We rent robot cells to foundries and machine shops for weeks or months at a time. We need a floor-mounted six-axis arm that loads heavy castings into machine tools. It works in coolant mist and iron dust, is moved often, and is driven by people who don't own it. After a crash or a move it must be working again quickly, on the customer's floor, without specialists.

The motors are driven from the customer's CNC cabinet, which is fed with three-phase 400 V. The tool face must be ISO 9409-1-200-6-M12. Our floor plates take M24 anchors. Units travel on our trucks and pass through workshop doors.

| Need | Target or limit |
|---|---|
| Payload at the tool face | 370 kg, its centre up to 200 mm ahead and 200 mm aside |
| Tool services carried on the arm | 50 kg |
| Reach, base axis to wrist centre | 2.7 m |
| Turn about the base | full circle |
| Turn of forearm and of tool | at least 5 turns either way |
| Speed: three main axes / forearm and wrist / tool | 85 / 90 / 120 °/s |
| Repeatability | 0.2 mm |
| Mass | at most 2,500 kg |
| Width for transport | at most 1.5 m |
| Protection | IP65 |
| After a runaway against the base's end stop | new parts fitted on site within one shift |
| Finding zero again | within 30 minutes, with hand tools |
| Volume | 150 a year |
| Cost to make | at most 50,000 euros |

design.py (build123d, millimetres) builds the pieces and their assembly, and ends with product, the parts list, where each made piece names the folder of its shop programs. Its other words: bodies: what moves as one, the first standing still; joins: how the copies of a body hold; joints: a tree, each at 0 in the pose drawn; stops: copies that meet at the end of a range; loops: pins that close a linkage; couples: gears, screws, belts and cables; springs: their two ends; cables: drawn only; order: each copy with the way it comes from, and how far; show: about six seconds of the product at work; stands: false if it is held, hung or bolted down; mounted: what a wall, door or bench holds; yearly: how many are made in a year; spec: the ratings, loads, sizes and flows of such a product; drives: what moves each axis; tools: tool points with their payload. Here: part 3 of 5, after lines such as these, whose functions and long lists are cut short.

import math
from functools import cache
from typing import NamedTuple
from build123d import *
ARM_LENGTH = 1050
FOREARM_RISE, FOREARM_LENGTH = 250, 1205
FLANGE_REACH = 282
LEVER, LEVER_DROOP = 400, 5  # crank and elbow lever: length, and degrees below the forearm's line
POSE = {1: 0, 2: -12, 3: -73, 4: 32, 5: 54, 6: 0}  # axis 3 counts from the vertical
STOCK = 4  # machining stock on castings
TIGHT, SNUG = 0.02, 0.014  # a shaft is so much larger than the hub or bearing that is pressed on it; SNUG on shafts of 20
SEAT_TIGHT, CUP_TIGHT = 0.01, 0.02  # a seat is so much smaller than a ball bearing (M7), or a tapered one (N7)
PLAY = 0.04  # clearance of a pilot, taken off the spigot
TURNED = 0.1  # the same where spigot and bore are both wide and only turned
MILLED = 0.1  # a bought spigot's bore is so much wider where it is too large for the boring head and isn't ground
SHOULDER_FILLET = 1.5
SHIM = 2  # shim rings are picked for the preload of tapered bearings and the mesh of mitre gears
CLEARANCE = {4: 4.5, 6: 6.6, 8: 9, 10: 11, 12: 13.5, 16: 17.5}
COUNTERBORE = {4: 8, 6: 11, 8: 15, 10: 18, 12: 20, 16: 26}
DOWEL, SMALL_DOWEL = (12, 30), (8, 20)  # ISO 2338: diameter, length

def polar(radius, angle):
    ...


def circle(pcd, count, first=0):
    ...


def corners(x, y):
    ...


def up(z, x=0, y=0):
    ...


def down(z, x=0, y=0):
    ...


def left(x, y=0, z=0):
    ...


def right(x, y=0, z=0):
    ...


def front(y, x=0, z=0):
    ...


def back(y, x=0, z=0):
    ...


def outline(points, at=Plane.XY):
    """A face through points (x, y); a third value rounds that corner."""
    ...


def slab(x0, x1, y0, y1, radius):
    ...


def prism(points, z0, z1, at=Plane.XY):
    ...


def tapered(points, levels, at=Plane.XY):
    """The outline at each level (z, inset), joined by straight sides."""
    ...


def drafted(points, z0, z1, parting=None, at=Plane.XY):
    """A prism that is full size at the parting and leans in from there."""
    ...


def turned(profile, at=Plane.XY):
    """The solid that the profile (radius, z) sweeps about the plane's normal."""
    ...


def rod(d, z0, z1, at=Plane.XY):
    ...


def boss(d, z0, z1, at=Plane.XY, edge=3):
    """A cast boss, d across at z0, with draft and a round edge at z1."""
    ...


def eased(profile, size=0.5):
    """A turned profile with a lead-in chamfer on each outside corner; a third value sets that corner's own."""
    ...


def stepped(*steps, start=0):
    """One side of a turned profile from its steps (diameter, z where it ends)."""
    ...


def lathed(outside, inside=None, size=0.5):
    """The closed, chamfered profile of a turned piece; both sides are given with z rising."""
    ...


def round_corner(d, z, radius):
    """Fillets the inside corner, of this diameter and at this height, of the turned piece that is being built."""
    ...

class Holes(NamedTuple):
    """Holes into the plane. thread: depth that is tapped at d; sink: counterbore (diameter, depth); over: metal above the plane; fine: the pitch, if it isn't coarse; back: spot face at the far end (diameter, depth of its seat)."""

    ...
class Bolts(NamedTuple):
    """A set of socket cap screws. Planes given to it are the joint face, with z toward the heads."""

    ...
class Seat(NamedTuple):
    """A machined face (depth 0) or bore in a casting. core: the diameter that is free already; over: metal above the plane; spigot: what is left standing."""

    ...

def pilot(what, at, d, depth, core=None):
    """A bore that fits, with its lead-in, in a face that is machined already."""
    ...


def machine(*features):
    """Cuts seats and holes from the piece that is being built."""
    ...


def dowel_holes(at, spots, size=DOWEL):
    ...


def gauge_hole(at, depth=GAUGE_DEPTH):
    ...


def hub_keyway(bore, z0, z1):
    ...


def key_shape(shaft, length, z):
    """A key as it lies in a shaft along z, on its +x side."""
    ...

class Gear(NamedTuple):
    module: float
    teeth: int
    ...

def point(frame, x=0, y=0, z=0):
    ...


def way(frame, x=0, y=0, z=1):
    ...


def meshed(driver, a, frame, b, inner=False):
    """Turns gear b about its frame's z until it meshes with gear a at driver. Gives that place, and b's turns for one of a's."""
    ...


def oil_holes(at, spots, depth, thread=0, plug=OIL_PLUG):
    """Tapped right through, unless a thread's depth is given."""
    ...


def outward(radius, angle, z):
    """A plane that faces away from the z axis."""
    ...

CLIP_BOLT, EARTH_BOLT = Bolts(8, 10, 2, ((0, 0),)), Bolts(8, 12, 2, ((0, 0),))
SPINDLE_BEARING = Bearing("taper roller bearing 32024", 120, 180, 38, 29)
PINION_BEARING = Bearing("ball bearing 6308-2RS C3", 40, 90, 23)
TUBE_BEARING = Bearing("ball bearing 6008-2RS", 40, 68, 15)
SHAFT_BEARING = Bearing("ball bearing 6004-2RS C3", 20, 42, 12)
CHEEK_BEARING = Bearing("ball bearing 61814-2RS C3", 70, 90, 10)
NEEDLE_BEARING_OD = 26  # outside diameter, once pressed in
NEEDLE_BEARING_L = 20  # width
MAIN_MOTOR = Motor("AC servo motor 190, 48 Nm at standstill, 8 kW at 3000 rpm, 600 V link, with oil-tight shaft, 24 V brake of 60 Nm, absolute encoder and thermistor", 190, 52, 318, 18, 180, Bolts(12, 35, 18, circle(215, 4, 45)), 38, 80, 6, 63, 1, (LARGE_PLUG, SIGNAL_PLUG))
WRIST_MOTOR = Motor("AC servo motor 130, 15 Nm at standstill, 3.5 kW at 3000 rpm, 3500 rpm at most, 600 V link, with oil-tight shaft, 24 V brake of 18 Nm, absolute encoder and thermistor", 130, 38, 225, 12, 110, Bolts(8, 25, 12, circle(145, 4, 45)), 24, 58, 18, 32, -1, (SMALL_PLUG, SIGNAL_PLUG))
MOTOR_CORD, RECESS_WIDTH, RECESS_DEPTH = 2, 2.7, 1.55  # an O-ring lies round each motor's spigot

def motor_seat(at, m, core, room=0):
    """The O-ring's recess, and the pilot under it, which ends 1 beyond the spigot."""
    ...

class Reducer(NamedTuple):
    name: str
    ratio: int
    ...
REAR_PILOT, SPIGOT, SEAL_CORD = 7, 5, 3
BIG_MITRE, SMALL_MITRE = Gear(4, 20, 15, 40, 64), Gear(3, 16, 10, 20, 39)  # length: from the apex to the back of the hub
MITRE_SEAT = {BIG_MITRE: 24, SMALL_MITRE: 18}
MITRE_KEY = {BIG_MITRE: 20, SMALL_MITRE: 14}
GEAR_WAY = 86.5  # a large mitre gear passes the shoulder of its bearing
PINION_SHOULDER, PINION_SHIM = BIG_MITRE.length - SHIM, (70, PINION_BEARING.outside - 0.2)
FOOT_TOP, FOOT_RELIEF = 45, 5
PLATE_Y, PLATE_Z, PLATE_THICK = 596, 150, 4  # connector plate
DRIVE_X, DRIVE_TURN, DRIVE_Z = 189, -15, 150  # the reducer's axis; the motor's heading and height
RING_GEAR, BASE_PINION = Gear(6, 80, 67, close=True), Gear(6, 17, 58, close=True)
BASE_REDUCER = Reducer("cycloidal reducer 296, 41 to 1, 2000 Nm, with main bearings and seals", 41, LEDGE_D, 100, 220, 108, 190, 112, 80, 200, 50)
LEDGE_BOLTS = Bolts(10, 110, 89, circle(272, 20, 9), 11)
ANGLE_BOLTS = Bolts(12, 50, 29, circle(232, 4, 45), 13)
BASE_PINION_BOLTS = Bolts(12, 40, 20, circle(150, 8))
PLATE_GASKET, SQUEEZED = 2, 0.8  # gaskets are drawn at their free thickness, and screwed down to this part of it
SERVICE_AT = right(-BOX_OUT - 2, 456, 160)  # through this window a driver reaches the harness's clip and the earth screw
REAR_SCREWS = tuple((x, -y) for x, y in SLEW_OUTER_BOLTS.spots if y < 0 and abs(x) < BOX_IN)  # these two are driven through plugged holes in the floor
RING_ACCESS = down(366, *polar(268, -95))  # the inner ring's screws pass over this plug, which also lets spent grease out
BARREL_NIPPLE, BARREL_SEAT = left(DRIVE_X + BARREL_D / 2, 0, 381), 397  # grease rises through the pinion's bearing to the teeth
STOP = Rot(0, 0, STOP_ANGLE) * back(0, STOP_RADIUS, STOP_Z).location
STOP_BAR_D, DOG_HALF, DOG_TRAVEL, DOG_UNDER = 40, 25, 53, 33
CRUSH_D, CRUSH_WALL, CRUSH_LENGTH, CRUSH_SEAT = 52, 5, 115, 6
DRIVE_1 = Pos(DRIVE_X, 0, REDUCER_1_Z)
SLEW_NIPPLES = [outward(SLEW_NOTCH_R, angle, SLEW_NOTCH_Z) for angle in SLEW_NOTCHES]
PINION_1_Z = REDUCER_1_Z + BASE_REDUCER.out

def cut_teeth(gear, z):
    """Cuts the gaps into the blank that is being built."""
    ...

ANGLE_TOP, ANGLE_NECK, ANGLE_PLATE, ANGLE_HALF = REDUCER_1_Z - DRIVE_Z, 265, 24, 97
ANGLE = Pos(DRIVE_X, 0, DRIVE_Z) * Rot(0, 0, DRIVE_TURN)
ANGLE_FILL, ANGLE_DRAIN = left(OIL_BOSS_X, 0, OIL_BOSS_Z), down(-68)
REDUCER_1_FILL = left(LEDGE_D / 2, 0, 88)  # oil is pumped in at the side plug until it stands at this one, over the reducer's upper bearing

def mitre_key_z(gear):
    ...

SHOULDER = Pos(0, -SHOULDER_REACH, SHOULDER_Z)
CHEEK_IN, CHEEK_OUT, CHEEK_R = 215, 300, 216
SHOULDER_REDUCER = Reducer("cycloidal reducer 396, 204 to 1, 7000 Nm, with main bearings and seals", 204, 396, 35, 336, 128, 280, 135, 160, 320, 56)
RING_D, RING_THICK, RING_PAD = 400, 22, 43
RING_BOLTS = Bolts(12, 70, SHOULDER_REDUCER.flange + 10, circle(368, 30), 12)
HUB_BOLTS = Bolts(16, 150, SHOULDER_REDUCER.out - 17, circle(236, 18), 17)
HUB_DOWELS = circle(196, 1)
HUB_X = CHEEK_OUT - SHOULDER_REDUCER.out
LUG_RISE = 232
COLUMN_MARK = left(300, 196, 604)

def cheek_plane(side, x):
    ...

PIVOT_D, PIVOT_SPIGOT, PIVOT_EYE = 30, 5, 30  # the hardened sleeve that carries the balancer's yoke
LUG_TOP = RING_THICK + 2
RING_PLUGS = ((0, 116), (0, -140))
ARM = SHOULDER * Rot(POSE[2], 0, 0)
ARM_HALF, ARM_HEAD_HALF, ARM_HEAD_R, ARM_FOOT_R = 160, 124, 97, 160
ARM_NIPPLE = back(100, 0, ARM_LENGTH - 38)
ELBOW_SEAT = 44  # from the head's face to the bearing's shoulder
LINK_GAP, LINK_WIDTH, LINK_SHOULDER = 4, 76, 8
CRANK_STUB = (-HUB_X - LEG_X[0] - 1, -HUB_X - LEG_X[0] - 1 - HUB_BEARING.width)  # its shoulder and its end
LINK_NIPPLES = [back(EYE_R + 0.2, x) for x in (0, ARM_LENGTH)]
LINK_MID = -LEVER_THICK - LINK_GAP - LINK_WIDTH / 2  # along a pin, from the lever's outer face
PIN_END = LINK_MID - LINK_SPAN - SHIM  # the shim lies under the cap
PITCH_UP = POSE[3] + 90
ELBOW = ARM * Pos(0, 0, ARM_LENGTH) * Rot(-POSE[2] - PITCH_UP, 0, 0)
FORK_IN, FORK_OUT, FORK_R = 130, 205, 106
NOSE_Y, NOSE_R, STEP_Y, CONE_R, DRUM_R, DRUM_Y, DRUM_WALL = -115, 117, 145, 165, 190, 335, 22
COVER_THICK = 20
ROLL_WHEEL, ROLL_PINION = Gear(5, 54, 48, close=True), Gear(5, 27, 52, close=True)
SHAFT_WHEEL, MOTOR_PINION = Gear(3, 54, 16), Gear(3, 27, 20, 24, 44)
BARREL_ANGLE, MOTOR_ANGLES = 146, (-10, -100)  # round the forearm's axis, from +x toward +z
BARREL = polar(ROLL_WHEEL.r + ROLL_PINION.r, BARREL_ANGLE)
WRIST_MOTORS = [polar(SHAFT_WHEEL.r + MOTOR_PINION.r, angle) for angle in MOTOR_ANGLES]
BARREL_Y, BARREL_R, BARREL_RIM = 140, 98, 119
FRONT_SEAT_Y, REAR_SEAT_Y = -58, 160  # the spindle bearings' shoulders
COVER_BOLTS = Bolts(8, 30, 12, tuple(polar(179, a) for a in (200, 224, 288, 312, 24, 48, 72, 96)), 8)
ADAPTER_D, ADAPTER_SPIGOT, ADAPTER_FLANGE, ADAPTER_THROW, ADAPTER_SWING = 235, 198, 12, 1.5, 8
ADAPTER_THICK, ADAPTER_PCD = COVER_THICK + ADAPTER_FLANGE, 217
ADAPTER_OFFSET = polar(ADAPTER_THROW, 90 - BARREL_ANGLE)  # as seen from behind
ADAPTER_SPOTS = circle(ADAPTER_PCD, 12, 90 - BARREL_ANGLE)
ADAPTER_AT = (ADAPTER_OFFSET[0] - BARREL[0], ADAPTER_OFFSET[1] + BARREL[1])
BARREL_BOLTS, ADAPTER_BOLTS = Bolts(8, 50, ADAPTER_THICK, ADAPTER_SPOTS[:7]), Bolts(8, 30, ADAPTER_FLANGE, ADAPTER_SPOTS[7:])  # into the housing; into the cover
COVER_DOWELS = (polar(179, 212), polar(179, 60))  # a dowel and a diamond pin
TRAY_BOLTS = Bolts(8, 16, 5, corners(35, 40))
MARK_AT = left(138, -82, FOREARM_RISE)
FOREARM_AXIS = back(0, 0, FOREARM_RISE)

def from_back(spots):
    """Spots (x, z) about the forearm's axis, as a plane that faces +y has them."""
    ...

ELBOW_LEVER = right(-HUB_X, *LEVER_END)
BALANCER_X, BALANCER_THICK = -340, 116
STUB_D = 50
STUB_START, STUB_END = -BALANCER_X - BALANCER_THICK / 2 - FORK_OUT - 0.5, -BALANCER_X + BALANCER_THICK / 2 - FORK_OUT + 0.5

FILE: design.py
# The reducers of axes 4 and 6 are of one size. That of axis 5, which has no gear stage behind it, is the next larger.
ROLL_REDUCER, TWIST_REDUCER = (
    Reducer(f"cycloidal reducer 190, {ratio} to 1, 1225 Nm at full speed and 3060 Nm at most, {inlet}, with main bearings and seals", ratio, 190, 23, 160, 73, 136, 78, 70, 150, shaft, inlet == "turning case") for ratio, inlet, shaft in ((101, "bored input", 38), (75, "turning case", 28))
)
BEND_REDUCER = Reducer("cycloidal reducer 240, 101 to 1, 2200 Nm at full speed and 5500 Nm at most, keyed input, with main bearings and seals", 101, 240, 25, 202, 84, 172, 89, 90, 190, 48)
ROLL_CASE_BOLTS, BEND_CASE_BOLTS = Bolts(8, 40, ROLL_REDUCER.flange, circle(175, 12, 15)), Bolts(10, 40, BEND_REDUCER.flange, circle(221, 12, 15))
CARRIER_SPOTS = circle(104, 8, 22.5)

# The back cover lies on z = 0 with the motors above it; its x is the housing's -x.
COVER = ELBOW * FOREARM_AXIS.offset(DRUM_Y).location
COVER_BARREL, COVER_MOTORS = from_back([BARREL])[0], from_back(WRIST_MOTORS)
COVER_PLUGS = ((-62, 128), (118, -92))
GUARD_BOLTS = Bolts(8, 25, 8, ((-14, 0), (14, 0)))
GUARD_AT = (-92, -118)
ADAPTER_FACE = up(COVER_THICK, *ADAPTER_AT)
COVER_EARS = [(x + u, y + v) for x, y in COVER_MOTORS for u, v in WRIST_MOTOR.bolts.spots if math.hypot(x + u, y + v) > DRUM_R - 12]
COVER_OVER = [
    *[s for x, y in COVER_MOTORS for s in (*motor_seat(up(COVER_THICK, x, y), WRIST_MOTOR, 0, MILLED), Seat("shaft way", up(COVER_THICK - 5, x, y), 92, COVER_THICK - 4.5, over=0))],
    Seat("O-ring recess", ADAPTER_FACE, ADAPTER_SPIGOT + 2 * RECESS_WIDTH, RECESS_DEPTH, ADAPTER_SPIGOT - 6, over=0),
    pilot("adapter seat", ADAPTER_FACE.offset(-RECESS_DEPTH), ADAPTER_SPIGOT, COVER_THICK - RECESS_DEPTH + 0.5, ADAPTER_SPIGOT - 6)._replace(ease=0.3),
]
COVER_UNDER = [pilot("bearing seat", down(0), SHAFT_BEARING.outside, SHAFT_BEARING.width + 2, 0)]  # the bearing floats in it

COVER_HOLES = [
    COVER_BOLTS._replace(spots=from_back(COVER_BOLTS.spots)).clear("housing", up(0)),
    Holes("dowels", down(0), tuple((x, -y) for x, y in from_back(COVER_DOWELS)), DOWEL[0], COVER_THICK, through=True, reamed=True),
    *[WRIST_MOTOR.bolts.tapped("motor", up(COVER_THICK, x, y), COVER_THICK) for x, y in COVER_MOTORS],
    Holes("barrel", ADAPTER_FACE, BARREL_BOLTS.spots, CLEARANCE[8], COVER_THICK, through=True),
    ADAPTER_BOLTS.tapped("adapter", ADAPTER_FACE, COVER_THICK),
    oil_holes(up(COVER_THICK), COVER_PLUGS, COVER_THICK),
    GUARD_BOLTS.tapped("guard", up(COVER_THICK, *GUARD_AT), COVER_THICK),
]


def cover_outline():
    rounds = [((0, 0), DRUM_R), (COVER_BARREL, BARREL_RIM), *[(at, 14) for at in COVER_EARS]]
    with BuildSketch() as sketch:
        for at, radius in rounds:
            with Locations(at):
                Circle(radius)
        fillet([v for v in sketch.vertices() if sum(abs(math.dist((v.X, v.Y), at) - radius) < 0.01 for at, radius in rounds) == 2], 12)
    return sketch.face()


@cache
def make_back_cover():
    with BuildPart() as cover:
        extrude(cover_outline(), COVER_THICK)
        machine(*COVER_OVER, *COVER_UNDER, *COVER_HOLES)
    return cover.part


ADAPTER_PROFILE = lathed(stepped((ADAPTER_SPIGOT - MILLED, COVER_THICK), (ADAPTER_D, ADAPTER_THICK)), stepped((36, ADAPTER_THICK)), 1)
ADAPTER_MOTOR, ADAPTER_REDUCER = (face(z, -ADAPTER_OFFSET[0], -ADAPTER_OFFSET[1]) for face, z in ((up, ADAPTER_THICK), (down, 0)))
ADAPTER_OVER = [*motor_seat(ADAPTER_MOTOR, WRIST_MOTOR, 32), Seat("shaft way", ADAPTER_MOTOR.offset(-5), 44, ADAPTER_THICK - REAR_PILOT - 5, 32, over=0)]
ADAPTER_UNDER = [pilot("reducer pilot", ADAPTER_REDUCER, ROLL_REDUCER.rear_pilot, REAR_PILOT + 0.5, 32)]
ADAPTER_HOLES = [WRIST_MOTOR.bolts.tapped("motor", ADAPTER_MOTOR), ROLL_CASE_BOLTS.tapped("reducer", ADAPTER_REDUCER)]
ADAPTER_SPANNER = Holes("pin spanner", up(ADAPTER_THICK), circle(ADAPTER_PCD, 4, 105 - BARREL_ANGLE), CLEARANCE[6], ADAPTER_FLANGE, through=True)


@cache
def make_roll_adapter():
    with BuildPart() as adapter:
        add(turned(ADAPTER_PROFILE))
        with BuildSketch(up(COVER_THICK)):
            with PolarLocations(0, len(ADAPTER_SPOTS), 90 - BARREL_ANGLE):
                SlotArc(Edge.make_circle(ADAPTER_PCD / 2, start_angle=-ADAPTER_SWING, end_angle=ADAPTER_SWING), CLEARANCE[8])
        extrude(amount=ADAPTER_FLANGE, mode=Mode.SUBTRACT)
        machine(*ADAPTER_OVER, *ADAPTER_UNDER, *ADAPTER_HOLES, ADAPTER_SPANNER)
    return adapter.part


def bent_strip(path, thick, radius, y0, y1):
    """Sheet that follows the path (x, z) on its left side, bent at each corner with that inner radius."""
    normals = [Vector(a[1] - b[1], b[0] - a[0]).normalized() for a, b in zip(path, path[1:])]
    near, far = [], []
    for p, a, b in zip(path, [normals[0], *normals], [*normals, normals[-1]]):
        step, turn = (a + b) * (thick / (1 + a.dot(b))), a.cross(b).Z
        radii = ([radius + thick], [radius]) if turn > 0 else ([radius], [radius + thick]) if turn < 0 else ([], [])
        near.append((*p, *radii[0]))
        far.append((p[0] + step.X, p[1] + step.Y, *radii[1]))
    return prism(near + far[::-1], -y1, -y0, Plane.XZ)


TRAY_THICK, TRAY_HALF, TRAY_SIDE, TRAY_SPAN = TRAY_BOLTS.grip, 64, 48, (-55, 232)  # its top lies on z = 0
TRAY_PATH = [(-TRAY_HALF, TRAY_SIDE), (-TRAY_HALF, 0), (50, 0)]
TRAY_GLANDS = Holes("glands", up(TRAY_THICK), ((0, 140), (0, 200)), 32, TRAY_THICK, through=True)
TRAY_TIES = Holes("ties", left(TRAY_THICK - TRAY_HALF), ((20, 32), (110, 32), (160, 32), (210, 32)), 13, TRAY_THICK, through=True)


@cache
def make_service_tray():
    with BuildPart() as tray:
        add(bent_strip(TRAY_PATH, TRAY_THICK, TRAY_THICK, *TRAY_SPAN))
        machine(TRAY_BOLTS.clear("housing", up(0)), TRAY_GLANDS, TRAY_TIES)
    return tray.part


GUARD_THICK, GUARD_HALF, GUARD_RADIUS = GUARD_BOLTS.grip, 30, 8
GUARD_HOLES = Holes("cover", up(GUARD_THICK), tuple((y, x) for x, y in GUARD_BOLTS.spots), CLEARANCE[8], GUARD_THICK, through=True)
GUARD_DROP, GUARD_BUNDLE = 165, 42
GUARD_PATH = [(-18, 0), (80, 0), (GUARD_DROP, 80), (GUARD_DROP, 190), (80, 268), (-40, 268)]  # x points away from the drum's axis
GUARD_CLIP = left(GUARD_DROP, -18, 135)
GUARD_CLIP_HOLE = CLIP_BOLT.tapped("clip", GUARD_CLIP, GUARD_THICK)


@cache
def make_cable_guard():
    with BuildPart() as guard:
        add(bent_strip(GUARD_PATH, GUARD_THICK, GUARD_RADIUS, -GUARD_HALF, GUARD_HALF))
        machine(GUARD_HOLES, GUARD_CLIP_HOLE)
    return guard.part


# ---------------------------------------------------------------- forearm: pieces along it have z = the elbow housing's y
FOREARM = ELBOW * Pos(0, 0, FOREARM_RISE) * Rot(0, -POSE[4], 0)
ALONG = FOREARM * back(0).location
SPINDLE_FACE, SPINDLE_FLANGE, FOREARM_END = -140, 22, -915
FOREARM_D, FOREARM_BORE, FOREARM_FLANGE_D, WRIST_FLANGE_D = 150, 118, 230, 208
FOREARM_BOLTS = Bolts(12, 40, 20, circle(198, 16, 11.25), 12)
WRIST_BOLTS = Bolts(12, 35, 14, circle(176, 12, 15), 12)
SPINDLE_END = REAR_SEAT_Y + SPINDLE_BEARING.width
WHEEL_BOLTS, WHEEL_DOWELS = Bolts(12, 40, 18, circle(95, 12)[1:]), circle(95, 1)
SPINDLE_DOWEL, WRIST_DOWEL = circle(160, 1), circle(148, 1)
TUBE_SEAL, CORE_SEAL = (40, TUBE_BEARING.outside, 8), (20, 30, 7)  # they keep the elbow's oil out of the forearm
WHEEL_PILOT_D, WHEEL_PILOT = 116, 4
SPINDLE_STEP = SPINDLE_END + SHIM - 0.3
SPINDLE_TIP = SPINDLE_END + SHIM + WHEEL_PILOT
TUBE_BEARING_Y = SPINDLE_TIP - TUBE_SEAL[2] - 2 - TUBE_BEARING.width  # its outer ring floats
SPINDLE_PROFILE = lathed(
    stepped((FOREARM_FLANGE_D, SPINDLE_FACE + SPINDLE_FLANGE), (150, FRONT_SEAT_Y - SPINDLE_BEARING.width), (SPINDLE_BEARING.bore + TIGHT, FRONT_SEAT_Y), (SPINDLE_BEARING.bore - 2, REAR_SEAT_Y), (SPINDLE_BEARING.bore + TIGHT, SPINDLE_STEP), (WHEEL_PILOT_D - PLAY, SPINDLE_TIP), start=SPINDLE_FACE),
    stepped((130, SPINDLE_FACE + 7), (60, TUBE_BEARING_Y - 1), (TUBE_BEARING.outside, SPINDLE_TIP), start=SPINDLE_FACE),
    1,
)
SPINDLE_FILLET = (SPINDLE_BEARING.bore + TIGHT, FRONT_SEAT_Y - SPINDLE_BEARING.width, SHOULDER_FILLET)
SPINDLE_HOLES = [
    FOREARM_BOLTS.tapped("forearm", down(SPINDLE_FACE), SPINDLE_FLANGE),
    dowel_holes(down(SPINDLE_FACE), SPINDLE_DOWEL, SMALL_DOWEL),
    WHEEL_BOLTS.tapped("wheel", up(SPINDLE_TIP)),
    dowel_holes(up(SPINDLE_TIP), WHEEL_DOWELS),
    gauge_hole(outward(FOREARM_FLANGE_D / 2, 180, SPINDLE_FACE + SPINDLE_FLANGE / 2)),
]


@cache
def make_spindle():
    with BuildPart() as spindle:
        add(turned(SPINDLE_PROFILE))
        round_corner(*SPINDLE_FILLET)
        machine(*SPINDLE_HOLES)
    return spindle.part


ROLL_WHEEL_PROFILE = lathed([(75, 0), (75, 4), (ROLL_WHEEL.tip, 4), (ROLL_WHEEL.tip, 4 + ROLL_WHEEL.face)], stepped((WHEEL_PILOT_D, WHEEL_PILOT), (72, WHEEL_PILOT + WHEEL_BOLTS.grip), (224, 4 + ROLL_WHEEL.face)), 1)
ROLL_WHEEL_HOLES = [WHEEL_BOLTS.clear("spindle", up(WHEEL_PILOT)), Holes("dowels", up(WHEEL_PILOT + WHEEL_BOLTS.grip), WHEEL_DOWELS, DOWEL[0], WHEEL_BOLTS.grip, through=True, reamed=True)]
ROLL_PINION_BOLTS = Bolts(10, 60, ROLL_PINION.face + 4 - 14, circle(92, 8, 22.5), 14)
ROLL_PINION_PROFILE = lathed(stepped((120, 4), (2 * ROLL_PINION.tip, 4 + ROLL_PINION.face)), stepped((ROLL_REDUCER.spigot, SPIGOT + 1), (56, 4 + ROLL_PINION.face)), 1)
ROLL_PINION_DOWELS = circle(92, 1)
ROLL_PINION_HOLES = [ROLL_PINION_BOLTS.clear("reducer", up(0)), dowel_holes(down(0), ROLL_PINION_DOWELS)]


@cache
def make_roll_wheel():
    with BuildPart() as wheel:
        add(turned(ROLL_WHEEL_PROFILE))
        cut_teeth(ROLL_WHEEL, 4)
        machine(*ROLL_WHEEL_HOLES)
    return wheel.part


@cache
def make_roll_pinion():
    with BuildPart() as pinion:
        add(turned(ROLL_PINION_PROFILE))
        cut_teeth(ROLL_PINION, 4)
        machine(*ROLL_PINION_HOLES)
    return pinion.part


TUBE_WHEEL, CORE_WHEEL = SHAFT_WHEEL._replace(bore=40, length=45), SHAFT_WHEEL._replace(bore=20, length=19)
SIDE_GEAR = Gear(2.5, 54, 14, 20, 18)
PINION_WASHER = (28, 3, 9)  # outside, thickness, bore: it holds a pinion on its motor's shaft
PINION_END = WRIST_MOTOR.collar + MOTOR_PINION.length
PINION_BOLT = Bolts(8, 20, PINION_END + PINION_WASHER[1] - WRIST_MOTOR.reach, ((0, 0),))
SPUR_HUB = {TUBE_WHEEL: 64, CORE_WHEEL: 28, MOTOR_PINION: 42, SIDE_GEAR: 28}


def spur_profile(gear):
    return lathed(stepped((2 * gear.tip, gear.face), (SPUR_HUB[gear], gear.length)), stepped((gear.bore, gear.length)))


@cache
def make_spur_gear(gear):
    """Teeth from z = 0, then the hub."""
    with BuildPart() as spur:
        add(turned(spur_profile(gear)))
        cut_teeth(gear, 0)
        add(hub_keyway(gear.bore, 0, gear.length), mode=Mode.SUBTRACT)
    return spur.part


# The tube wheel stops on its shaft's end, and carries the core shaft's seal beyond it. Its keyway is blind, so that no oil passes there.
TUBE_WHEEL_WEB, TUBE_WHEEL_KEYWAY = 10, 16
TUBE_WHEEL_PROFILE = lathed(stepped((2 * TUBE_WHEEL.tip, TUBE_WHEEL.face), (SPUR_HUB[TUBE_WHEEL], TUBE_WHEEL.length)), stepped((CORE_SEAL[1], CORE_SEAL[2]), (24, TUBE_WHEEL_WEB), (TUBE_WHEEL.bore, TUBE_WHEEL.length)))


@cache
def make_tube_wheel():
    with BuildPart() as wheel:
        add(turned(TUBE_WHEEL_PROFILE))
        cut_teeth(TUBE_WHEEL, 0)
        add(hub_keyway(TUBE_WHEEL.bore, TUBE_WHEEL_KEYWAY, TUBE_WHEEL.length), mode=Mode.SUBTRACT)
    return wheel.part


FOREARM_OUTSIDE = [(WRIST_FLANGE_D / 2, FOREARM_END), (WRIST_FLANGE_D / 2, FOREARM_END + 34, 6), (FOREARM_D / 2, FOREARM_END + 58, 30), (FOREARM_D / 2, SPINDLE_FACE - 78, 70), (FOREARM_FLANGE_D / 2, SPINDLE_FACE - 22, 8), (FOREARM_FLANGE_D / 2, SPINDLE_FACE)]
FOREARM_SPIGOT, WRIST_SPIGOT, FOREARM_LIP = 130, 126, 28
FOREARM_SCREW_HOLES = FOREARM_BOLTS.plain("spindle", down(SPINDLE_FACE))
FOREARM_TOOLING = Holes("tooling", down(FOREARM_END + 7), circle(93, 4, 45), 6.6, FOREARM_LIP - 7, through=True)  # the mill holds it here
FOREARM_HOLES = [WRIST_BOLTS.tapped("wrist", down(FOREARM_END)), dowel_holes(up(SPINDLE_FACE), SPINDLE_DOWEL, SMALL_DOWEL), dowel_holes(down(FOREARM_END), WRIST_DOWEL, SMALL_DOWEL)]
FOREARM_ENDS = [
    Seat("spindle spigot", up(SPINDLE_FACE + 6), FOREARM_FLANGE_D + 4, 6, ease=0.8, fit=True, spigot=FOREARM_SPIGOT - TURNED),
    Seat("spigot face", up(SPINDLE_FACE + 6), FOREARM_SPIGOT + 10, core=100),
    Seat("wrist face", down(FOREARM_END), WRIST_FLANGE_D + 4, core=76, over=8),
    pilot("wrist pilot", down(FOREARM_END), WRIST_SPIGOT, 7, 76),
]


@cache
def forearm_body():
    ends = [(0, FOREARM_END - STOCK - 3), (WRIST_FLANGE_D / 2, FOREARM_END - 2)], [(FOREARM_FLANGE_D / 2, SPINDLE_FACE + 2), (69, SPINDLE_FACE + 4), (68, SPINDLE_FACE + 8), (0, SPINDLE_FACE + 10)]
    return turned([*ends[0], *FOREARM_OUTSIDE[1:-1], *ends[1]], Plane.XY)


@cache
def forearm_room():
    r = FOREARM_BORE / 2
    with BuildPart() as room:
        add(turned([(0, FOREARM_END - 60), (40, FOREARM_END - 60), (40, FOREARM_END + FOREARM_LIP), (54, FOREARM_END + FOREARM_LIP, 2), (r, FOREARM_END + 44, 15), (r, SPINDLE_FACE - 50, 50), (52, SPINDLE_FACE - 20, 50), (52, SPINDLE_FACE + 60), (0, SPINDLE_FACE + 60)]))
        add(FOREARM_BOLTS.pockets(down(SPINDLE_FACE), 35))
    return room.part


@cache
def make_forearm_tube():
    with BuildPart() as tube:
        add(forearm_body())
        add(forearm_room(), mode=Mode.SUBTRACT)
        machine(*FOREARM_ENDS, FOREARM_TOOLING, FOREARM_SCREW_HOLES, *FOREARM_HOLES)
    return tube.part


# The two drive shafts have z = 0 at the wrist centre
BUSH_D, BUSH_LENGTH = 26, 20
MITRE_WASHER = (35, 3, 20.2)  # outside, thickness, bore: on the tube's end, it takes the small mitre gear's thrust
THRUST_Z = SMALL_MITRE.length + 0.1
THRUST_WASHER = (42, 3, 20.2)  # outside, thickness, bore: between the two wheels, it holds the core shaft back
TUBE_WHEEL_Z = FOREARM_LENGTH + DRUM_Y - CORE_WHEEL.length - THRUST_WASHER[1] - 0.1
TUBE_SHAFT = (THRUST_Z + MITRE_WASHER[1], TUBE_WHEEL_Z - TUBE_WHEEL_WEB)
CORE_SHAFT = (SMALL_MITRE.length - MITRE_SEAT[SMALL_MITRE], FOREARM_LENGTH + DRUM_Y + SHAFT_BEARING.width)
TUBE_KEYS = ((MITRE_KEY[BIG_MITRE], mitre_key_z(BIG_MITRE)), (25, TUBE_WHEEL_Z - (TUBE_WHEEL.length + TUBE_WHEEL_KEYWAY) / 2))  # length, middle
CORE_KEYS = ((MITRE_KEY[SMALL_MITRE], mitre_key_z(SMALL_MITRE)), (14, FOREARM_LENGTH + DRUM_Y - CORE_WHEEL.length / 2))
TUBE_STOCK, TUBE_BORE, CORE_STOCK = 41, 25, 21
TUBE_SEATS = (BIG_MITRE.length + PINION_BEARING.width, FOREARM_LENGTH + TUBE_BEARING_Y)
# Two needle bearings, packed with grease, carry the overhung mitre gear in the tube. They run on the core shaft itself, which is h6 there
NEEDLE_SET_BACK, NEEDLE_SPAN, NEEDLE_RACE_D = 0.5, 60, 19.99
NEEDLE_PLACES = tuple(TUBE_SHAFT[0] + NEEDLE_SET_BACK + z for z in (0, NEEDLE_SPAN))
NEEDLE_SEAT, NEEDLE_END = NEEDLE_BEARING_OD - SEAT_TIGHT, NEEDLE_PLACES[1] + NEEDLE_BEARING_L
CORE_STEPS = ((20 + SNUG, SMALL_MITRE.length), (NEEDLE_RACE_D, NEEDLE_END + 2), (20 + SNUG, CORE_SHAFT[1]))
STEADY_Z = 760  # a sleeve, shrunk on halfway along the core shaft, keeps it from whirling in the tube
STEADY_PROFILE = lathed(stepped((TUBE_BORE - 0.3, BUSH_LENGTH)), stepped((19.97, BUSH_LENGTH)))


@cache
def make_tube_shaft():
    start, end = TUBE_SHAFT
    with BuildPart() as shaft:
        outside = stepped((40 + TIGHT, TUBE_SEATS[0]), (TUBE_STOCK, TUBE_SEATS[1]), (40 + TIGHT, end), start=start)
        inside = stepped((NEEDLE_SEAT, NEEDLE_END), (TUBE_BORE, end - BUSH_LENGTH), (BUSH_D, end), start=start)
        add(turned(lathed([(*p, 0.5 * (p[1] in TUBE_SHAFT)) for p in outside], [(*p, 0) for p in inside])))
        add([key_shape(40, *key) for key in TUBE_KEYS], mode=Mode.SUBTRACT)
    return shaft.part


@cache
def make_core_shaft():
    with BuildPart() as shaft:
        add(turned(lathed([(*p, 0.5 * (p[1] in CORE_SHAFT)) for p in stepped(*CORE_STEPS, start=CORE_SHAFT[0])])))
        add([key_shape(20, *key) for key in CORE_KEYS], mode=Mode.SUBTRACT)
    return shaft.part


@cache
def make_steady_sleeve():
    with BuildPart() as sleeve:
        add(turned(STEADY_PROFILE))
    return sleeve.part


# ---------------------------------------------------------------- wrist: its centre is the origin, axis 5 is x
WRIST = FOREARM * Pos(0, -FOREARM_LENGTH, 0)
WRIST_HEAD = WRIST * Rot(POSE[5], 0, 0)
NECK_Y, NECK_R = FOREARM_LENGTH + FOREARM_END, 59
NECK_SPACER_END = NECK_Y + 7
WRIST_R, BEND_X, BEND_R = 96, -70, BEND_REDUCER.flange_d / 2
SIDE_X, SIDE_THICK = 92, 18  # the side plate's inner face
SIDE_OUT = SIDE_X + SIDE_THICK
CROSS_Y = -2 * SIDE_GEAR.r
CARTRIDGE_D, CARTRIDGE_LIP = 56, 4
CARTRIDGE_TIGHT = 0.03  # a cartridge is ground so much larger than its bore, which holds it against its mitre gear's thrust
CHEEK_X, CHEEK_THICK = BEND_X - BEND_REDUCER.out, 26
CHEEK_PAD_R, CHEEK_RELIEF_X, CHEEK_FILLET = 90, CHEEK_X + 1.5, 15  # round its pad the cheek is cast clear of the reducer's case, and rises to the head in a fillet
TWIST_Y = -180
CHEEK_BOLTS, CHEEK_DOWEL = Bolts(12, 35, 14, circle(136, 12, 15), 12), circle(136, 1)
TWIST_DOWEL, FLANGE_DOWEL = circle(104, 1), circle(175, 1, 180)
TWIST_BOLTS = Bolts(12, 85, TWIST_REDUCER.out - 13, CARRIER_SPOTS, 13)
SIDE_BOLTS = Bolts(10, 25, 8, ((CROSS_Y + 14, 42), (CROSS_Y - 22, 40), (CROSS_Y - 22, -40), (CROSS_Y + 14, -42)), 10)
GEAR_COVER_BOLTS = Bolts(6, 25, 14, tuple((CROSS_Y / 2 + u, v) for u, v in (*corners(122, 61), (0, 72), (0, -72))), 10)


@cache
def wrist_body():
    flange = WRIST_FLANGE_D / 2
    with BuildPart() as body:
        add(turned([(0, BEND_X - STOCK - 2), (BEND_R + 1, BEND_X - STOCK + 1), (BEND_R, -44, 3), (WRIST_R, -40, 4), (WRIST_R, 52, 25), (62, SIDE_X - 6, 12), (40, SIDE_X - 2), (40, SIDE_OUT - 1), (0, SIDE_OUT)], left(0)))
        add(turned([(0, 0), (NECK_R, 0), (NECK_R, NECK_Y - 74, 45), (flange, NECK_Y - 24, 10), (flange, NECK_Y + 2), (68, NECK_Y + 3), (67, NECK_Y + 8), (0, NECK_Y + 10)], back(0)))
        add(drafted([(30, 40), (66, 40), (SIDE_X - 4, 100, 40), (SIDE_X - 4, NECK_Y - 30), (30, NECK_Y - 30)], -11, 11, 0))  # a web along the neck
    return body.part


@cache
def wrist_room():
    with BuildPart() as room:
        add(turned([(0, BEND_X - 40), (91, BEND_X - 40), (91, BEND_X + STOCK), (68, BEND_X + STOCK), (68, 34, 14), (24, 40), (24, SIDE_OUT + 40), (0, SIDE_OUT + 40)], left(0)))
        add([rod(PINION_BEARING.outside + 2, 0, PINION_SHOULDER - 4, back(0)), rod(PINION_BEARING.outside - 2 * STOCK, 0, NECK_Y + 50, back(0))])
        add(WRIST_BOLTS.pockets(front(NECK_Y), 40))
    return room.part


WRIST_NECK = [
    Seat("forearm spigot", back(NECK_Y + 6), WRIST_FLANGE_D + 4, 6, ease=0.8, fit=True, spigot=WRIST_SPIGOT - TURNED),
    Seat("spigot face", back(NECK_Y + 6), WRIST_SPIGOT + 12, core=78),
    pilot("bearing seat", back(NECK_Y + 6), PINION_BEARING.seat, NECK_Y + 6 - PINION_SHOULDER, 80),
    Seat("gear way", back(PINION_SHOULDER), GEAR_WAY, 5, 80, over=0),
]
WRIST_RIGHT = [Seat("reducer face", right(BEND_X), 2 * BEND_R + 6, core=178, over=STOCK + 3), pilot("reducer pilot", right(BEND_X), BEND_REDUCER.rear_pilot, REAR_PILOT + 1, 132)]
BOSS_END = SIDE_OUT - CARTRIDGE_LIP
WRIST_LEFT = [
    Seat("boss face", left(BOSS_END), 84, core=44),
    Seat("cheek bearing seat", left(BOSS_END), 112, BOSS_END - SIDE_X - 3, ease=0.8, fit=True, spigot=CHEEK_BEARING.bore + SNUG, over=1),
    Seat("cheek clearance", left(SIDE_X + 3), 112, 5, spigot=75, over=1),
    pilot("cartridge seat", left(BOSS_END), CARTRIDGE_D, BOSS_END - 30),
]
WRIST_SCREW_HOLES = WRIST_BOLTS.plain("forearm", front(NECK_Y))
WRIST_PORTS = [up(WRIST_R - 1, -10), down(1 - WRIST_R, -10)]  # grease goes in at the lower plug of each room until it comes out at the upper
WRIST_HOLES = [BEND_CASE_BOLTS.tapped("reducer", right(BEND_X)), dowel_holes(back(NECK_Y), WRIST_DOWEL, SMALL_DOWEL), *[oil_holes(at, ((0, 0),), 29, 14) for at in WRIST_PORTS], gauge_hole(up(BEND_R, BEND_X + 13))]


@cache
def make_wrist_body():
    with BuildPart() as body:
        add(wrist_body())
        add(wrist_room(), mode=Mode.SUBTRACT)
        machine(*WRIST_NECK, *WRIST_RIGHT, *WRIST_LEFT, WRIST_SCREW_HOLES, *WRIST_HOLES)
    return body.part


@cache
def head_body():
    with BuildPart() as body:
        add(turned([(0, 96), (30, 96), (88, 146, 20), (88, -TWIST_Y + 2, 4), (0, -TWIST_Y + STOCK + 1)], front(0)))
        add(prism([(-98, -30, 6), (-116, -56, 10), (-172, -56, 10), (-172, 56, 10), (-116, 56, 10), (-98, 30, 6)], CHEEK_X - 10, SIDE_X + STOCK, left(0)))
        add(tapered([(-172, -60, 14), (-30, -92, 200), (88, -88, 80), (88, 88, 80), (-30, 92, 200), (-172, 60, 14)], [(CHEEK_X - CHEEK_THICK, 5), (CHEEK_X - CHEEK_THICK + 5, 0), (CHEEK_X + STOCK, 0)], left(0)))
        add(turned([(0, CHEEK_X + STOCK + 0.5), (CHEEK_PAD_R - 1, CHEEK_X + STOCK + 0.5), (CHEEK_PAD_R, CHEEK_RELIEF_X), (BEND_R + 5, CHEEK_RELIEF_X, CHEEK_FILLET), (BEND_R + 5, -37, 3), (WRIST_R + 4, -33), (WRIST_R + 4, SIDE_X + 10), (0, SIDE_X + 10)], left(0)), mode=Mode.SUBTRACT)
    return body.part


@cache
def head_room():
    with BuildPart() as room:
        add(turned([(0, 108), (22, 108, 4), (29, 118, 6), (29, -TWIST_Y + 30), (0, -TWIST_Y + 30)], front(0)))
        add(rod(CARTRIDGE_D - 2 * STOCK, 0, SIDE_X + 30, left(0, CROSS_Y)))
    return room.part


HEAD_LEFT = [
    Seat("side face", left(SIDE_X, CROSS_Y - 3), 136, core=40),
    pilot("cartridge seat", left(SIDE_X, CROSS_Y), CARTRIDGE_D, SIDE_X - 12),
    Seat("reducer face", left(CHEEK_X), 186),
    pilot("reducer pilot", left(CHEEK_X), BEND_REDUCER.spigot, SPIGOT + 1, 0),
]
HEAD_FRONT = [Seat("reducer face", front(TWIST_Y), 180, core=58, over=STOCK + 2), pilot("reducer pilot", front(TWIST_Y), TWIST_REDUCER.spigot, SPIGOT + 1, 58)]
HEAD_PORTS = [up(87, 0, -157), down(-87, 0, -157)]
HEAD_HOLES = [
    CHEEK_BOLTS.clear("reducer", right(CHEEK_X)),
    Holes("dowel", right(CHEEK_X - CHEEK_THICK), CHEEK_DOWEL, SMALL_DOWEL[0], CHEEK_THICK, through=True, reamed=True, over=1),
    TWIST_BOLTS.tapped("reducer", front(TWIST_Y)),
    dowel_holes(front(TWIST_Y), from_back(TWIST_DOWEL), SMALL_DOWEL),
    SIDE_BOLTS.tapped("side plate", left(SIDE_X)),
    *[oil_holes(at, ((0, 0),), 60, 14) for at in HEAD_PORTS],
    gauge_hole(up(91, CHEEK_X - CHEEK_THICK / 2 + 2)),
    gauge_hole(up(88, 0, TWIST_Y + 9)),
]


@cache
def make_wrist_head():
    with BuildPart() as head:
        add(head_body())
        add(head_room(), mode=Mode.SUBTRACT)
        machine(*HEAD_LEFT, *HEAD_FRONT, *HEAD_HOLES)
    return head.part


# Side plate, gasket and gear cover lie on z = 0; their x is the head's y.
GEAR_COVER = slab(CROSS_Y - 84, 84, -84, 84, 56)
GEAR_COVER_HEIGHT, GASKET = 34, 1
GASKET_GAP = SQUEEZED * GASKET
SIDE_PLATE_OVER = [
    pilot("cheek bearing seat", down(0), CHEEK_BEARING.seat, 3 + CHEEK_BEARING.width, 0),
    Seat("boss way", down(3 + CHEEK_BEARING.width), 84, SIDE_THICK - 12.5, over=0),
    pilot("cartridge seat", down(0, CROSS_Y), CARTRIDGE_D, SIDE_THICK + 0.5, 0),
]
SIDE_PLATE_UNDER = [Seat("cartridge lip", up(SIDE_THICK, CROSS_Y), 66, CARTRIDGE_LIP, 52, over=0)]
SIDE_PLATE_HOLES = [SIDE_BOLTS.clear("head", up(0)), GEAR_COVER_BOLTS.tapped("cover", up(SIDE_THICK), SIDE_THICK)]


def side_plate_outline():
    return outline([(CROSS_Y - 86, -86, 58), (-70, -86, 150), (-30, -97, 100), (97, -97, 94), (97, 97, 94), (-30, 97, 100), (-70, 86, 150), (CROSS_Y - 86, 86, 58)])


@cache
def make_side_plate():
    with BuildPart() as plate:
        extrude(side_plate_outline(), SIDE_THICK)
        machine(*SIDE_PLATE_OVER, *SIDE_PLATE_UNDER, *SIDE_PLATE_HOLES)
    return plate.part


def gear_room(z0, z1):
    return [boss(2 * SIDE_GEAR.tip + 9, z0, z1, up(0, x), 4) for x in (0, CROSS_Y)]


@cache
def gear_cover_body():
    with BuildPart() as body:
        add(tapered(GEAR_COVER, [(-2, 0), (10, 0.4), (GEAR_COVER_HEIGHT - 3, 6), (GEAR_COVER_HEIGHT, 10)]))
        add(gear_room(-4, GEAR_COVER_HEIGHT - 10), mode=Mode.SUBTRACT)
    return body.part


GEAR_COVER_HOLES = [GEAR_COVER_BOLTS.clear("side plate", up(-GASKET_GAP), GASKET_GAP, over=12), oil_holes(up(GEAR_COVER_HEIGHT), ((0, 0), (CROSS_Y, 0)), 10)]


@cache
def make_gear_cover():
    with BuildPart() as cover:
        add(gear_cover_body())
        split(bisect_by=Plane.XY)
        machine(*GEAR_COVER_HOLES)
    return cover.part


@cache
def make_cover_gasket():
    with BuildPart() as gasket:
        with BuildSketch():
            add(outline(GEAR_COVER))
            with Locations((0, 0), (CROSS_Y, 0)):
                Circle(SIDE_GEAR.tip + 4.5, mode=Mode.SUBTRACT)
            with Locations(*GEAR_COVER_BOLTS.spots):
                Circle(CLEARANCE[6] / 2, mode=Mode.SUBTRACT)
        extrude(amount=GASKET)
    return gasket.part


# A cross shaft and its cartridge have z = 0 at their mitre pair's apex
CROSS_SEATS = (SMALL_MITRE.length + SHIM, SIDE_OUT - SHAFT_BEARING.width)  # the mitre gear stops on a shim ring against the first bearing
CROSS_END = SIDE_OUT + SIDE_GEAR.length
CROSS_KEYS = ((MITRE_KEY[SMALL_MITRE], mitre_key_z(SMALL_MITRE)), (14, CROSS_END - SIDE_GEAR.length / 2))
CROSS_PROFILE = lathed(stepped((20 + SNUG, CROSS_SEATS[0] + SHAFT_BEARING.width), (26, CROSS_SEATS[1]), (20 + SNUG, CROSS_END), start=SMALL_MITRE.length - MITRE_SEAT[SMALL_MITRE]))
CARTRIDGE_PROFILE = lathed(stepped((CARTRIDGE_D + CARTRIDGE_TIGHT, BOSS_END), (65, SIDE_OUT), start=CROSS_SEATS[0]), stepped((SHAFT_BEARING.seat, CROSS_SEATS[0] + SHAFT_BEARING.width), (37, CROSS_SEATS[1]), (SHAFT_BEARING.seat, SIDE_OUT), start=CROSS_SEATS[0]))


@cache
def make_cross_shaft():
    with BuildPart() as shaft:
        add(turned(CROSS_PROFILE))
        add([key_shape(20, *key) for key in CROSS_KEYS], mode=Mode.SUBTRACT)
    return shaft.part


@cache
def make_cartridge():
    with BuildPart() as cartridge:
        add(turned(CARTRIDGE_PROFILE))
    return cartridge.part


# The tool face is ISO 9409-1-200-6-M12: six M12 on 200, a 125 H7 bore and a 12 H7 dowel hole. z = 0 is the reducer's back.
FLANGE_D, FLANGE_THICK, FLANGE_SKIRT = 236, FLANGE_REACH + TWIST_Y - TWIST_REDUCER.out, 32
FLANGE_BOLTS = Bolts(8, 30, FLANGE_THICK - 9, circle(175, 12, 15), 9)
FLANGE_PROFILE = eased([(0, REAR_PILOT + 1), (TWIST_REDUCER.rear_pilot / 2, REAR_PILOT + 1), (TWIST_REDUCER.rear_pilot / 2, 0), (96, 0), (96, -FLANGE_SKIRT), (FLANGE_D / 2, -FLANGE_SKIRT), (FLANGE_D / 2, FLANGE_THICK, 2), (62.5, FLANGE_THICK), (62.5, FLANGE_THICK - 8), (0, FLANGE_THICK - 8)], 1)
FLANGE_HOLES = [
    FLANGE_BOLTS.clear("reducer", up(0)),
    dowel_holes(down(0), FLANGE_DOWEL, SMALL_DOWEL),
    Holes("tool", up(FLANGE_THICK), circle(200, 6, 30), 12, 20.5, 17),
    Holes("tool dowel", up(FLANGE_THICK), (polar(100, 0),), 12, 14, reamed=True),
    gauge_hole(outward(FLANGE_D / 2, -90, -FLANGE_SKIRT / 2)),
]


@cache
def make_tool_flange():
    with BuildPart() as flange:
        add(turned(FLANGE_PROFILE))
        machine(*FLANGE_HOLES)
    return flange.part

# Holes of the bought reducers: in the case, in the carrier.
REDUCER_HOLES = {
    BASE_REDUCER: (
        [LEDGE_BOLTS.clear("base", down(BASE_REDUCER.flange)), ANGLE_BOLTS.tapped("angle housing", Plane(Rot(0, 0, DRIVE_TURN) * down(0).location)), oil_holes(REDUCER_1_FILL, ((0, 0),), 54, 14)],
        [BASE_PINION_BOLTS.tapped("pinion", up(BASE_REDUCER.out))],
    ),
    SHOULDER_REDUCER: (
        [Holes("column", up(SHOULDER_REDUCER.flange), RING_BOLTS.spots, CLEARANCE[12], SHOULDER_REDUCER.flange, through=True)],
        [HUB_BOLTS.clear("hub", down(SHOULDER_REDUCER.out)), dowel_holes(up(SHOULDER_REDUCER.out), HUB_DOWELS)],
    ),
    ROLL_REDUCER: ([ROLL_CASE_BOLTS.clear("adapter", up(0))], [ROLL_PINION_BOLTS.tapped("pinion", up(ROLL_REDUCER.out)), dowel_holes(up(ROLL_REDUCER.out), ROLL_PINION_DOWELS)]),
    BEND_REDUCER: ([BEND_CASE_BOLTS.clear("wrist", up(0))], [CHEEK_BOLTS.tapped("head", up(BEND_REDUCER.out)), dowel_holes(up(BEND_REDUCER.out), CHEEK_DOWEL, SMALL_DOWEL)]),
    TWIST_REDUCER: (
        [FLANGE_BOLTS.tapped("flange", down(0), TWIST_REDUCER.flange), dowel_holes(down(0), FLANGE_DOWEL, SMALL_DOWEL)],
        [TWIST_BOLTS.clear("head", down(TWIST_REDUCER.out)), dowel_holes(up(TWIST_REDUCER.out), TWIST_DOWEL, SMALL_DOWEL)],
    ),
}

# ---------------------------------------------------------------- balancer: z runs from the elbow's stub toward its top, x across its two tubes
LINER_D, LINER_WALL, SPRING_SEAT = 104, 2, 3
SLEEVE_D, SLEEVE_LENGTH, SLEEVES, SLEEVE_TIGHT = 48, 110, 3, 0.2
BALANCER_PITCH, BALANCER_BORE = 120, LINER_D + 0.4
BALANCER_TOP, HEAD_UNDER, BALANCER_END, END_THICK = 45, -72, -668, 20
TUBES, TIES = ((BALANCER_PITCH / 2, 0), (-BALANCER_PITCH / 2, 0)), ((0, 40), (0, -40))
BALANCER = slab(-(BALANCER_PITCH + BALANCER_THICK) / 2, (BALANCER_PITCH + BALANCER_THICK) / 2, -BALANCER_THICK / 2, BALANCER_THICK / 2, BALANCER_THICK / 2)
END_TOP = END_THICK + SPRING_SEAT
TUBE_LENGTH = HEAD_UNDER - BALANCER_END - END_TOP
LINER_LENGTH = TUBE_LENGTH - 0.3
ROD_D, ROD_BUSH, PISTON_THICK = 25, 32, 24
YOKE_TOP, YOKE_EAR = 114, 26
ROD_BOLT, PISTON_BOLT = Bolts(12, 50, YOKE_EAR, TUBES), Bolts(12, 35, 12, ((0, 0),), 12)
ROD_LENGTH = 606
TIE_LENGTH, TIE_THREAD = 640, 24
SPRINGS = {"outer": (12, 98, 22, 700), "inner": (8, 66, 34, 700)}  # wire, outside, active coils, free length
STUB_AT, LUG_AT = point(ELBOW, BALANCER_X), point(SHOULDER, BALANCER_X, 0, LUG_RISE)
BALANCER_SPAN = (STUB_AT - LUG_AT).length
BALANCER_FRAME = Plane(STUB_AT, Vector(1, 0, 0).cross(STUB_AT - LUG_AT), STUB_AT - LUG_AT).location
PISTON_Z = -BALANCER_SPAN + YOKE_TOP + ROD_LENGTH
SPRING_LENGTH = PISTON_Z - BALANCER_END - END_THICK


@cache
def make_balancer_tube():
    with BuildPart() as tube:
        with BuildSketch():
            add(outline(BALANCER))
            with Locations(*TUBES):
                Circle(BALANCER_BORE / 2, mode=Mode.SUBTRACT)
            with Locations(*TIES):
                Circle(CLEARANCE[16] / 2, mode=Mode.SUBTRACT)
        extrude(amount=TUBE_LENGTH)
    return tube.part


SLEEVE_PROFILE = lathed(stepped((SLEEVE_D, SLEEVE_LENGTH)), stepped((ROD_D - SLEEVE_TIGHT, SLEEVE_LENGTH)), 1)


@cache
def make_spring_liner():
    with BuildPart() as liner:
        with BuildSketch():
            Circle(LINER_D / 2)
            Circle(LINER_D / 2 - LINER_WALL, mode=Mode.SUBTRACT)
        extrude(amount=LINER_LENGTH)
    return liner.part


@cache
def make_spring_sleeve():
    with BuildPart() as sleeve:
        add(turned(SLEEVE_PROFILE))
    return sleeve.part


STUB_BUSH = (STUB_D, 60, 50)  # bore, outside, length; two of them
BALANCER_HEAD_BORE = [pilot("bush seat", back(BALANCER_THICK / 2), STUB_BUSH[1], BALANCER_THICK + 0.5, 0)]
BALANCER_HEAD_HOLES = [Bolts(16, TIE_THREAD, 0, TIES).tapped("tie rods", down(HEAD_UNDER))]


@cache
def make_balancer_head():
    with BuildPart() as head:
        extrude(outline(BALANCER, up(HEAD_UNDER)), BALANCER_TOP - HEAD_UNDER)
        machine(*BALANCER_HEAD_BORE, *BALANCER_HEAD_HOLES)
    return head.part


BALANCER_END_BORES = [
    seat for x, _ in TUBES for seat in (pilot("bush seat", up(END_TOP, x), ROD_BUSH, END_TOP + 0.5, 0), Seat("spring seat", up(END_TOP, x), LINER_D - 2 * LINER_WALL, SPRING_SEAT, over=0, spigot=SLEEVE_D + 1))
]
BALANCER_END_HOLES = [Holes("tie rods", up(END_TOP), TIES, CLEARANCE[16], END_TOP, through=True)]


@cache
def make_balancer_end():
    with BuildPart() as end:
        extrude(outline(BALANCER), END_TOP)
        machine(*BALANCER_END_BORES, *BALANCER_END_HOLES)
    return end.part


ROD_HOLES = [ROD_BOLT._replace(spots=((0, 0),)).tapped("yoke", down(0)), PISTON_BOLT.tapped("piston", up(ROD_LENGTH))]
PISTON_PROFILE = lathed(stepped((LINER_D - 2 * LINER_WALL - 0.6, PISTON_THICK)), stepped((CLEARANCE[12], PISTON_BOLT.grip), (COUNTERBORE[12] + 2, PISTON_THICK)), 1)


@cache
def make_balancer_rod():
    with BuildPart() as bar:
        add(rod(ROD_D, 0, ROD_LENGTH))
        machine(*ROD_HOLES)
    return bar.part


@cache
def make_piston():
    with BuildPart() as piston:
        add(turned(PISTON_PROFILE))
    return piston.part


YOKE = [(-32, -32, 28), (32, -32, 28), (38, YOKE_TOP - YOKE_EAR, 11), (78, YOKE_TOP - YOKE_EAR, 2), (78, YOKE_TOP, 2), (-78, YOKE_TOP, 2), (-78, YOKE_TOP - YOKE_EAR, 2), (-38, YOKE_TOP - YOKE_EAR, 11)]
YOKE_BUSH = (PIVOT_D, 34, PIVOT_EYE)
YOKE_BORE = [pilot("bush seat", up(PIVOT_EYE / 2), YOKE_BUSH[1], PIVOT_EYE + 0.5, 0)]
YOKE_HOLES = [Holes("rods", back(YOKE_TOP), TUBES, CLEARANCE[12], YOKE_EAR, through=True)]


@cache
def make_yoke():
    with BuildPart() as yoke:
        extrude(outline(YOKE), PIVOT_EYE / 2, both=True)
        machine(*YOKE_BORE, *YOKE_HOLES)
    return yoke.part


@cache
def make_spring(which):
    wire, outside = SPRINGS[which][:2]
    with BuildPart() as spring:
        with BuildSketch():
            Circle(outside / 2)
            Circle(outside / 2 - wire, mode=Mode.SUBTRACT)
        extrude(amount=SPRING_LENGTH)
    return spring.part


# ---------------------------------------------------------------- where the pieces stand
FLIP = Rot(180, 0, 0)  # turns a piece end for end, and keeps its key on +x


def on(frame, plane):
    return frame * plane.location


def raised(frame, z):
    return frame * Pos(0, 0, z)


PINION_1, RING_RATIO = meshed(Pos(0, 0, PINION_1_Z), RING_GEAR, Pos(DRIVE_X, 0, PINION_1_Z), BASE_PINION, inner=True)
MITRE_1 = Pos(DRIVE_X, 0, DRIVE_Z)
INPUT_1, MITRE_1_RATIO = meshed(MITRE_1, BIG_MITRE, on(ANGLE, back(0)), BIG_MITRE)
CHEEKS = [cheek_plane(side, CHEEK_OUT).location for side in (1, -1)]
SHOULDER_REDUCERS = [cheek * FLIP for cheek in CHEEKS]
MAIN_MOTOR_AT = [on(ANGLE, front(ANGLE_NECK)) * Rot(0, 0, 180), *[raised(cheek, RING_PAD) * Rot(0, 180, 0) for cheek in CHEEKS]]
MAIN_ROTOR_AT = [raised(INPUT_1, ANGLE_NECK) * FLIP, *[raised(reducer, -RING_PAD) for reducer in SHOULDER_REDUCERS]]
CRANK = on(SHOULDER * Rot(-PITCH_UP, 0, 0), right(-HUB_X)) * Rot(0, 0, 180 + LEVER_DROOP)
HUBS = [on(ARM, left(HUB_X)), CRANK]
LINK_PINS = [CRANK * Pos(LEVER, 0, 0), on(ELBOW, ELBOW_LEVER)]
LINK = Plane(point(LINK_PINS[0], 0, 0, LINK_MID), way(ARM), (-1, 0, 0)).location
LINK_SEATS = [on(LINK, side(sign * LINK_SHOULDER / 2, x)) for x in (0, ARM_LENGTH) for sign, side in ((1, up), (-1, down))]
PIN_CAPS = [*[on(pin, down(PIN_END)) for pin in LINK_PINS], on(ELBOW, right(-FORK_OUT - STUB_END))]
HUB_CAP = on(CRANK, down(CRANK_STUB[1]))
TRUNNIONS = [on(ELBOW, left(FORK_OUT)), on(ELBOW, right(-FORK_OUT))]
ELBOW_SEATS = [on(ARM, side(sign * (ARM_HEAD_HALF - ELBOW_SEAT), 0, ARM_LENGTH)) for sign, side in ((1, left), (-1, right))]
SPINDLE_SEATS = [on(ELBOW, front(FRONT_SEAT_Y, 0, FOREARM_RISE)), on(ELBOW, back(REAR_SEAT_Y, 0, FOREARM_RISE))]
REDUCER_4 = on(COVER, down(0, *COVER_BARREL))
PINION_4, ROLL_RATIO = meshed(raised(ALONG, SPINDLE_END), ROLL_WHEEL, raised(REDUCER_4, ROLL_REDUCER.out), ROLL_PINION)
SHAFTS = on(WRIST, back(0))
WHEEL_5, WHEEL_6 = raised(SHAFTS, TUBE_WHEEL_Z) * FLIP, raised(SHAFTS, FOREARM_LENGTH + DRUM_Y - CORE_WHEEL.length)
ADAPTER = COVER * Pos(*ADAPTER_AT)
WRIST_MOTOR_AT = [on(COVER, down(z, *at)) * Rot(0, 0, turn) for z, at, turn in zip((ADAPTER_THICK, COVER_THICK, COVER_THICK), (COVER_BARREL, *COVER_MOTORS), (-90, 0, 180))]
ROTOR_5, SPUR_5_RATIO = meshed(SHAFTS, SHAFT_WHEEL, WRIST_MOTOR_AT[1], MOTOR_PINION)
ROTOR_6, SPUR_6_RATIO = meshed(SHAFTS, SHAFT_WHEEL, WRIST_MOTOR_AT[2], MOTOR_PINION)
WRIST_ROTOR_AT = [raised(REDUCER_4, -ADAPTER_THICK), ROTOR_5, ROTOR_6]
REDUCER_5, REDUCER_6 = on(WRIST, right(BEND_X)), on(WRIST_HEAD, back(TWIST_Y - TWIST_REDUCER.out))
MITRE_5, MITRE_5_RATIO = meshed(SHAFTS, BIG_MITRE, on(WRIST, right(0)), BIG_MITRE)
CARTRIDGES = [on(WRIST, left(0)), on(WRIST_HEAD, left(0, CROSS_Y))]
CROSS_A, CROSS_A_RATIO = meshed(SHAFTS, SMALL_MITRE, CARTRIDGES[0], SMALL_MITRE)
CROSS_B, CROSS_B_RATIO = meshed(CROSS_A, SIDE_GEAR, CARTRIDGES[1], SIDE_GEAR)
MITRE_6, MITRE_6_RATIO = meshed(CROSS_B, SMALL_MITRE, on(WRIST_HEAD, front(CROSS_Y)), SMALL_MITRE)
APEX_6 = CROSS_Y - TWIST_Y + TWIST_REDUCER.out
SIDE_PLATE = on(WRIST_HEAD, left(SIDE_X))
FLANGE = REDUCER_6 * FLIP * Rot(0, 0, POSE[6])
SHAFT_BEARINGS = [COVER, *[raised(cartridge, z) for cartridge in CARTRIDGES for z in CROSS_SEATS]]
YOKE_AT = raised(BALANCER_FRAME, -BALANCER_SPAN) * Rot(90, 0, 0)
PIVOT = CHEEKS[1] * Pos(0, LUG_RISE, LUG_TOP - PIVOT_SPIGOT)
CRUSH_TUBES = [on(STOP, face(side * (DOG_HALF - CRUSH_SEAT))) for side, face in ((1, up), (-1, down))]
PLATE_AT = back(PLATE_Y, 0, PLATE_Z).location
WINDOWS = [PLATE_AT, SERVICE_AT.location]
GUARD = on(COVER, up(COVER_THICK, *GUARD_AT)) * Rot(0, 0, -90)
PLUGS = [at * motor.socket(k) for motor, places in ((MAIN_MOTOR, MAIN_MOTOR_AT), (WRIST_MOTOR, WRIST_MOTOR_AT)) for at in places for k in (0, 1)]
OIL_PLUGS = [
    on(ANGLE, ANGLE_FILL), *[cheek * Pos(x, y, RING_PAD) for cheek in CHEEKS for x, y in RING_PLUGS], *[COVER * Pos(x, y, COVER_THICK) for x, y in COVER_PLUGS], on(ANGLE, ANGLE_DRAIN), on(DRIVE_1, REDUCER_1_FILL),
    *[on(WRIST, at) for at in WRIST_PORTS], *[on(WRIST_HEAD, at) for at in HEAD_PORTS], *[SIDE_PLATE * Pos(x, 0, SIDE_THICK + GASKET_GAP + GEAR_COVER_HEIGHT) for x in (0, CROSS_Y)],
]
ACCESS_PLUGS = [RING_ACCESS.location, *[down(FOOT_RELIEF, x, y).location for x, y in REAR_SCREWS]]
NIPPLES = [*[at.location for at in (*SLEW_NIPPLES, BARREL_NIPPLE)], on(ARM, ARM_NIPPLE), *[on(LINK, at) for at in LINK_NIPPLES]]
MARKS = [COLUMN_MARK.location, on(ELBOW, MARK_AT)]
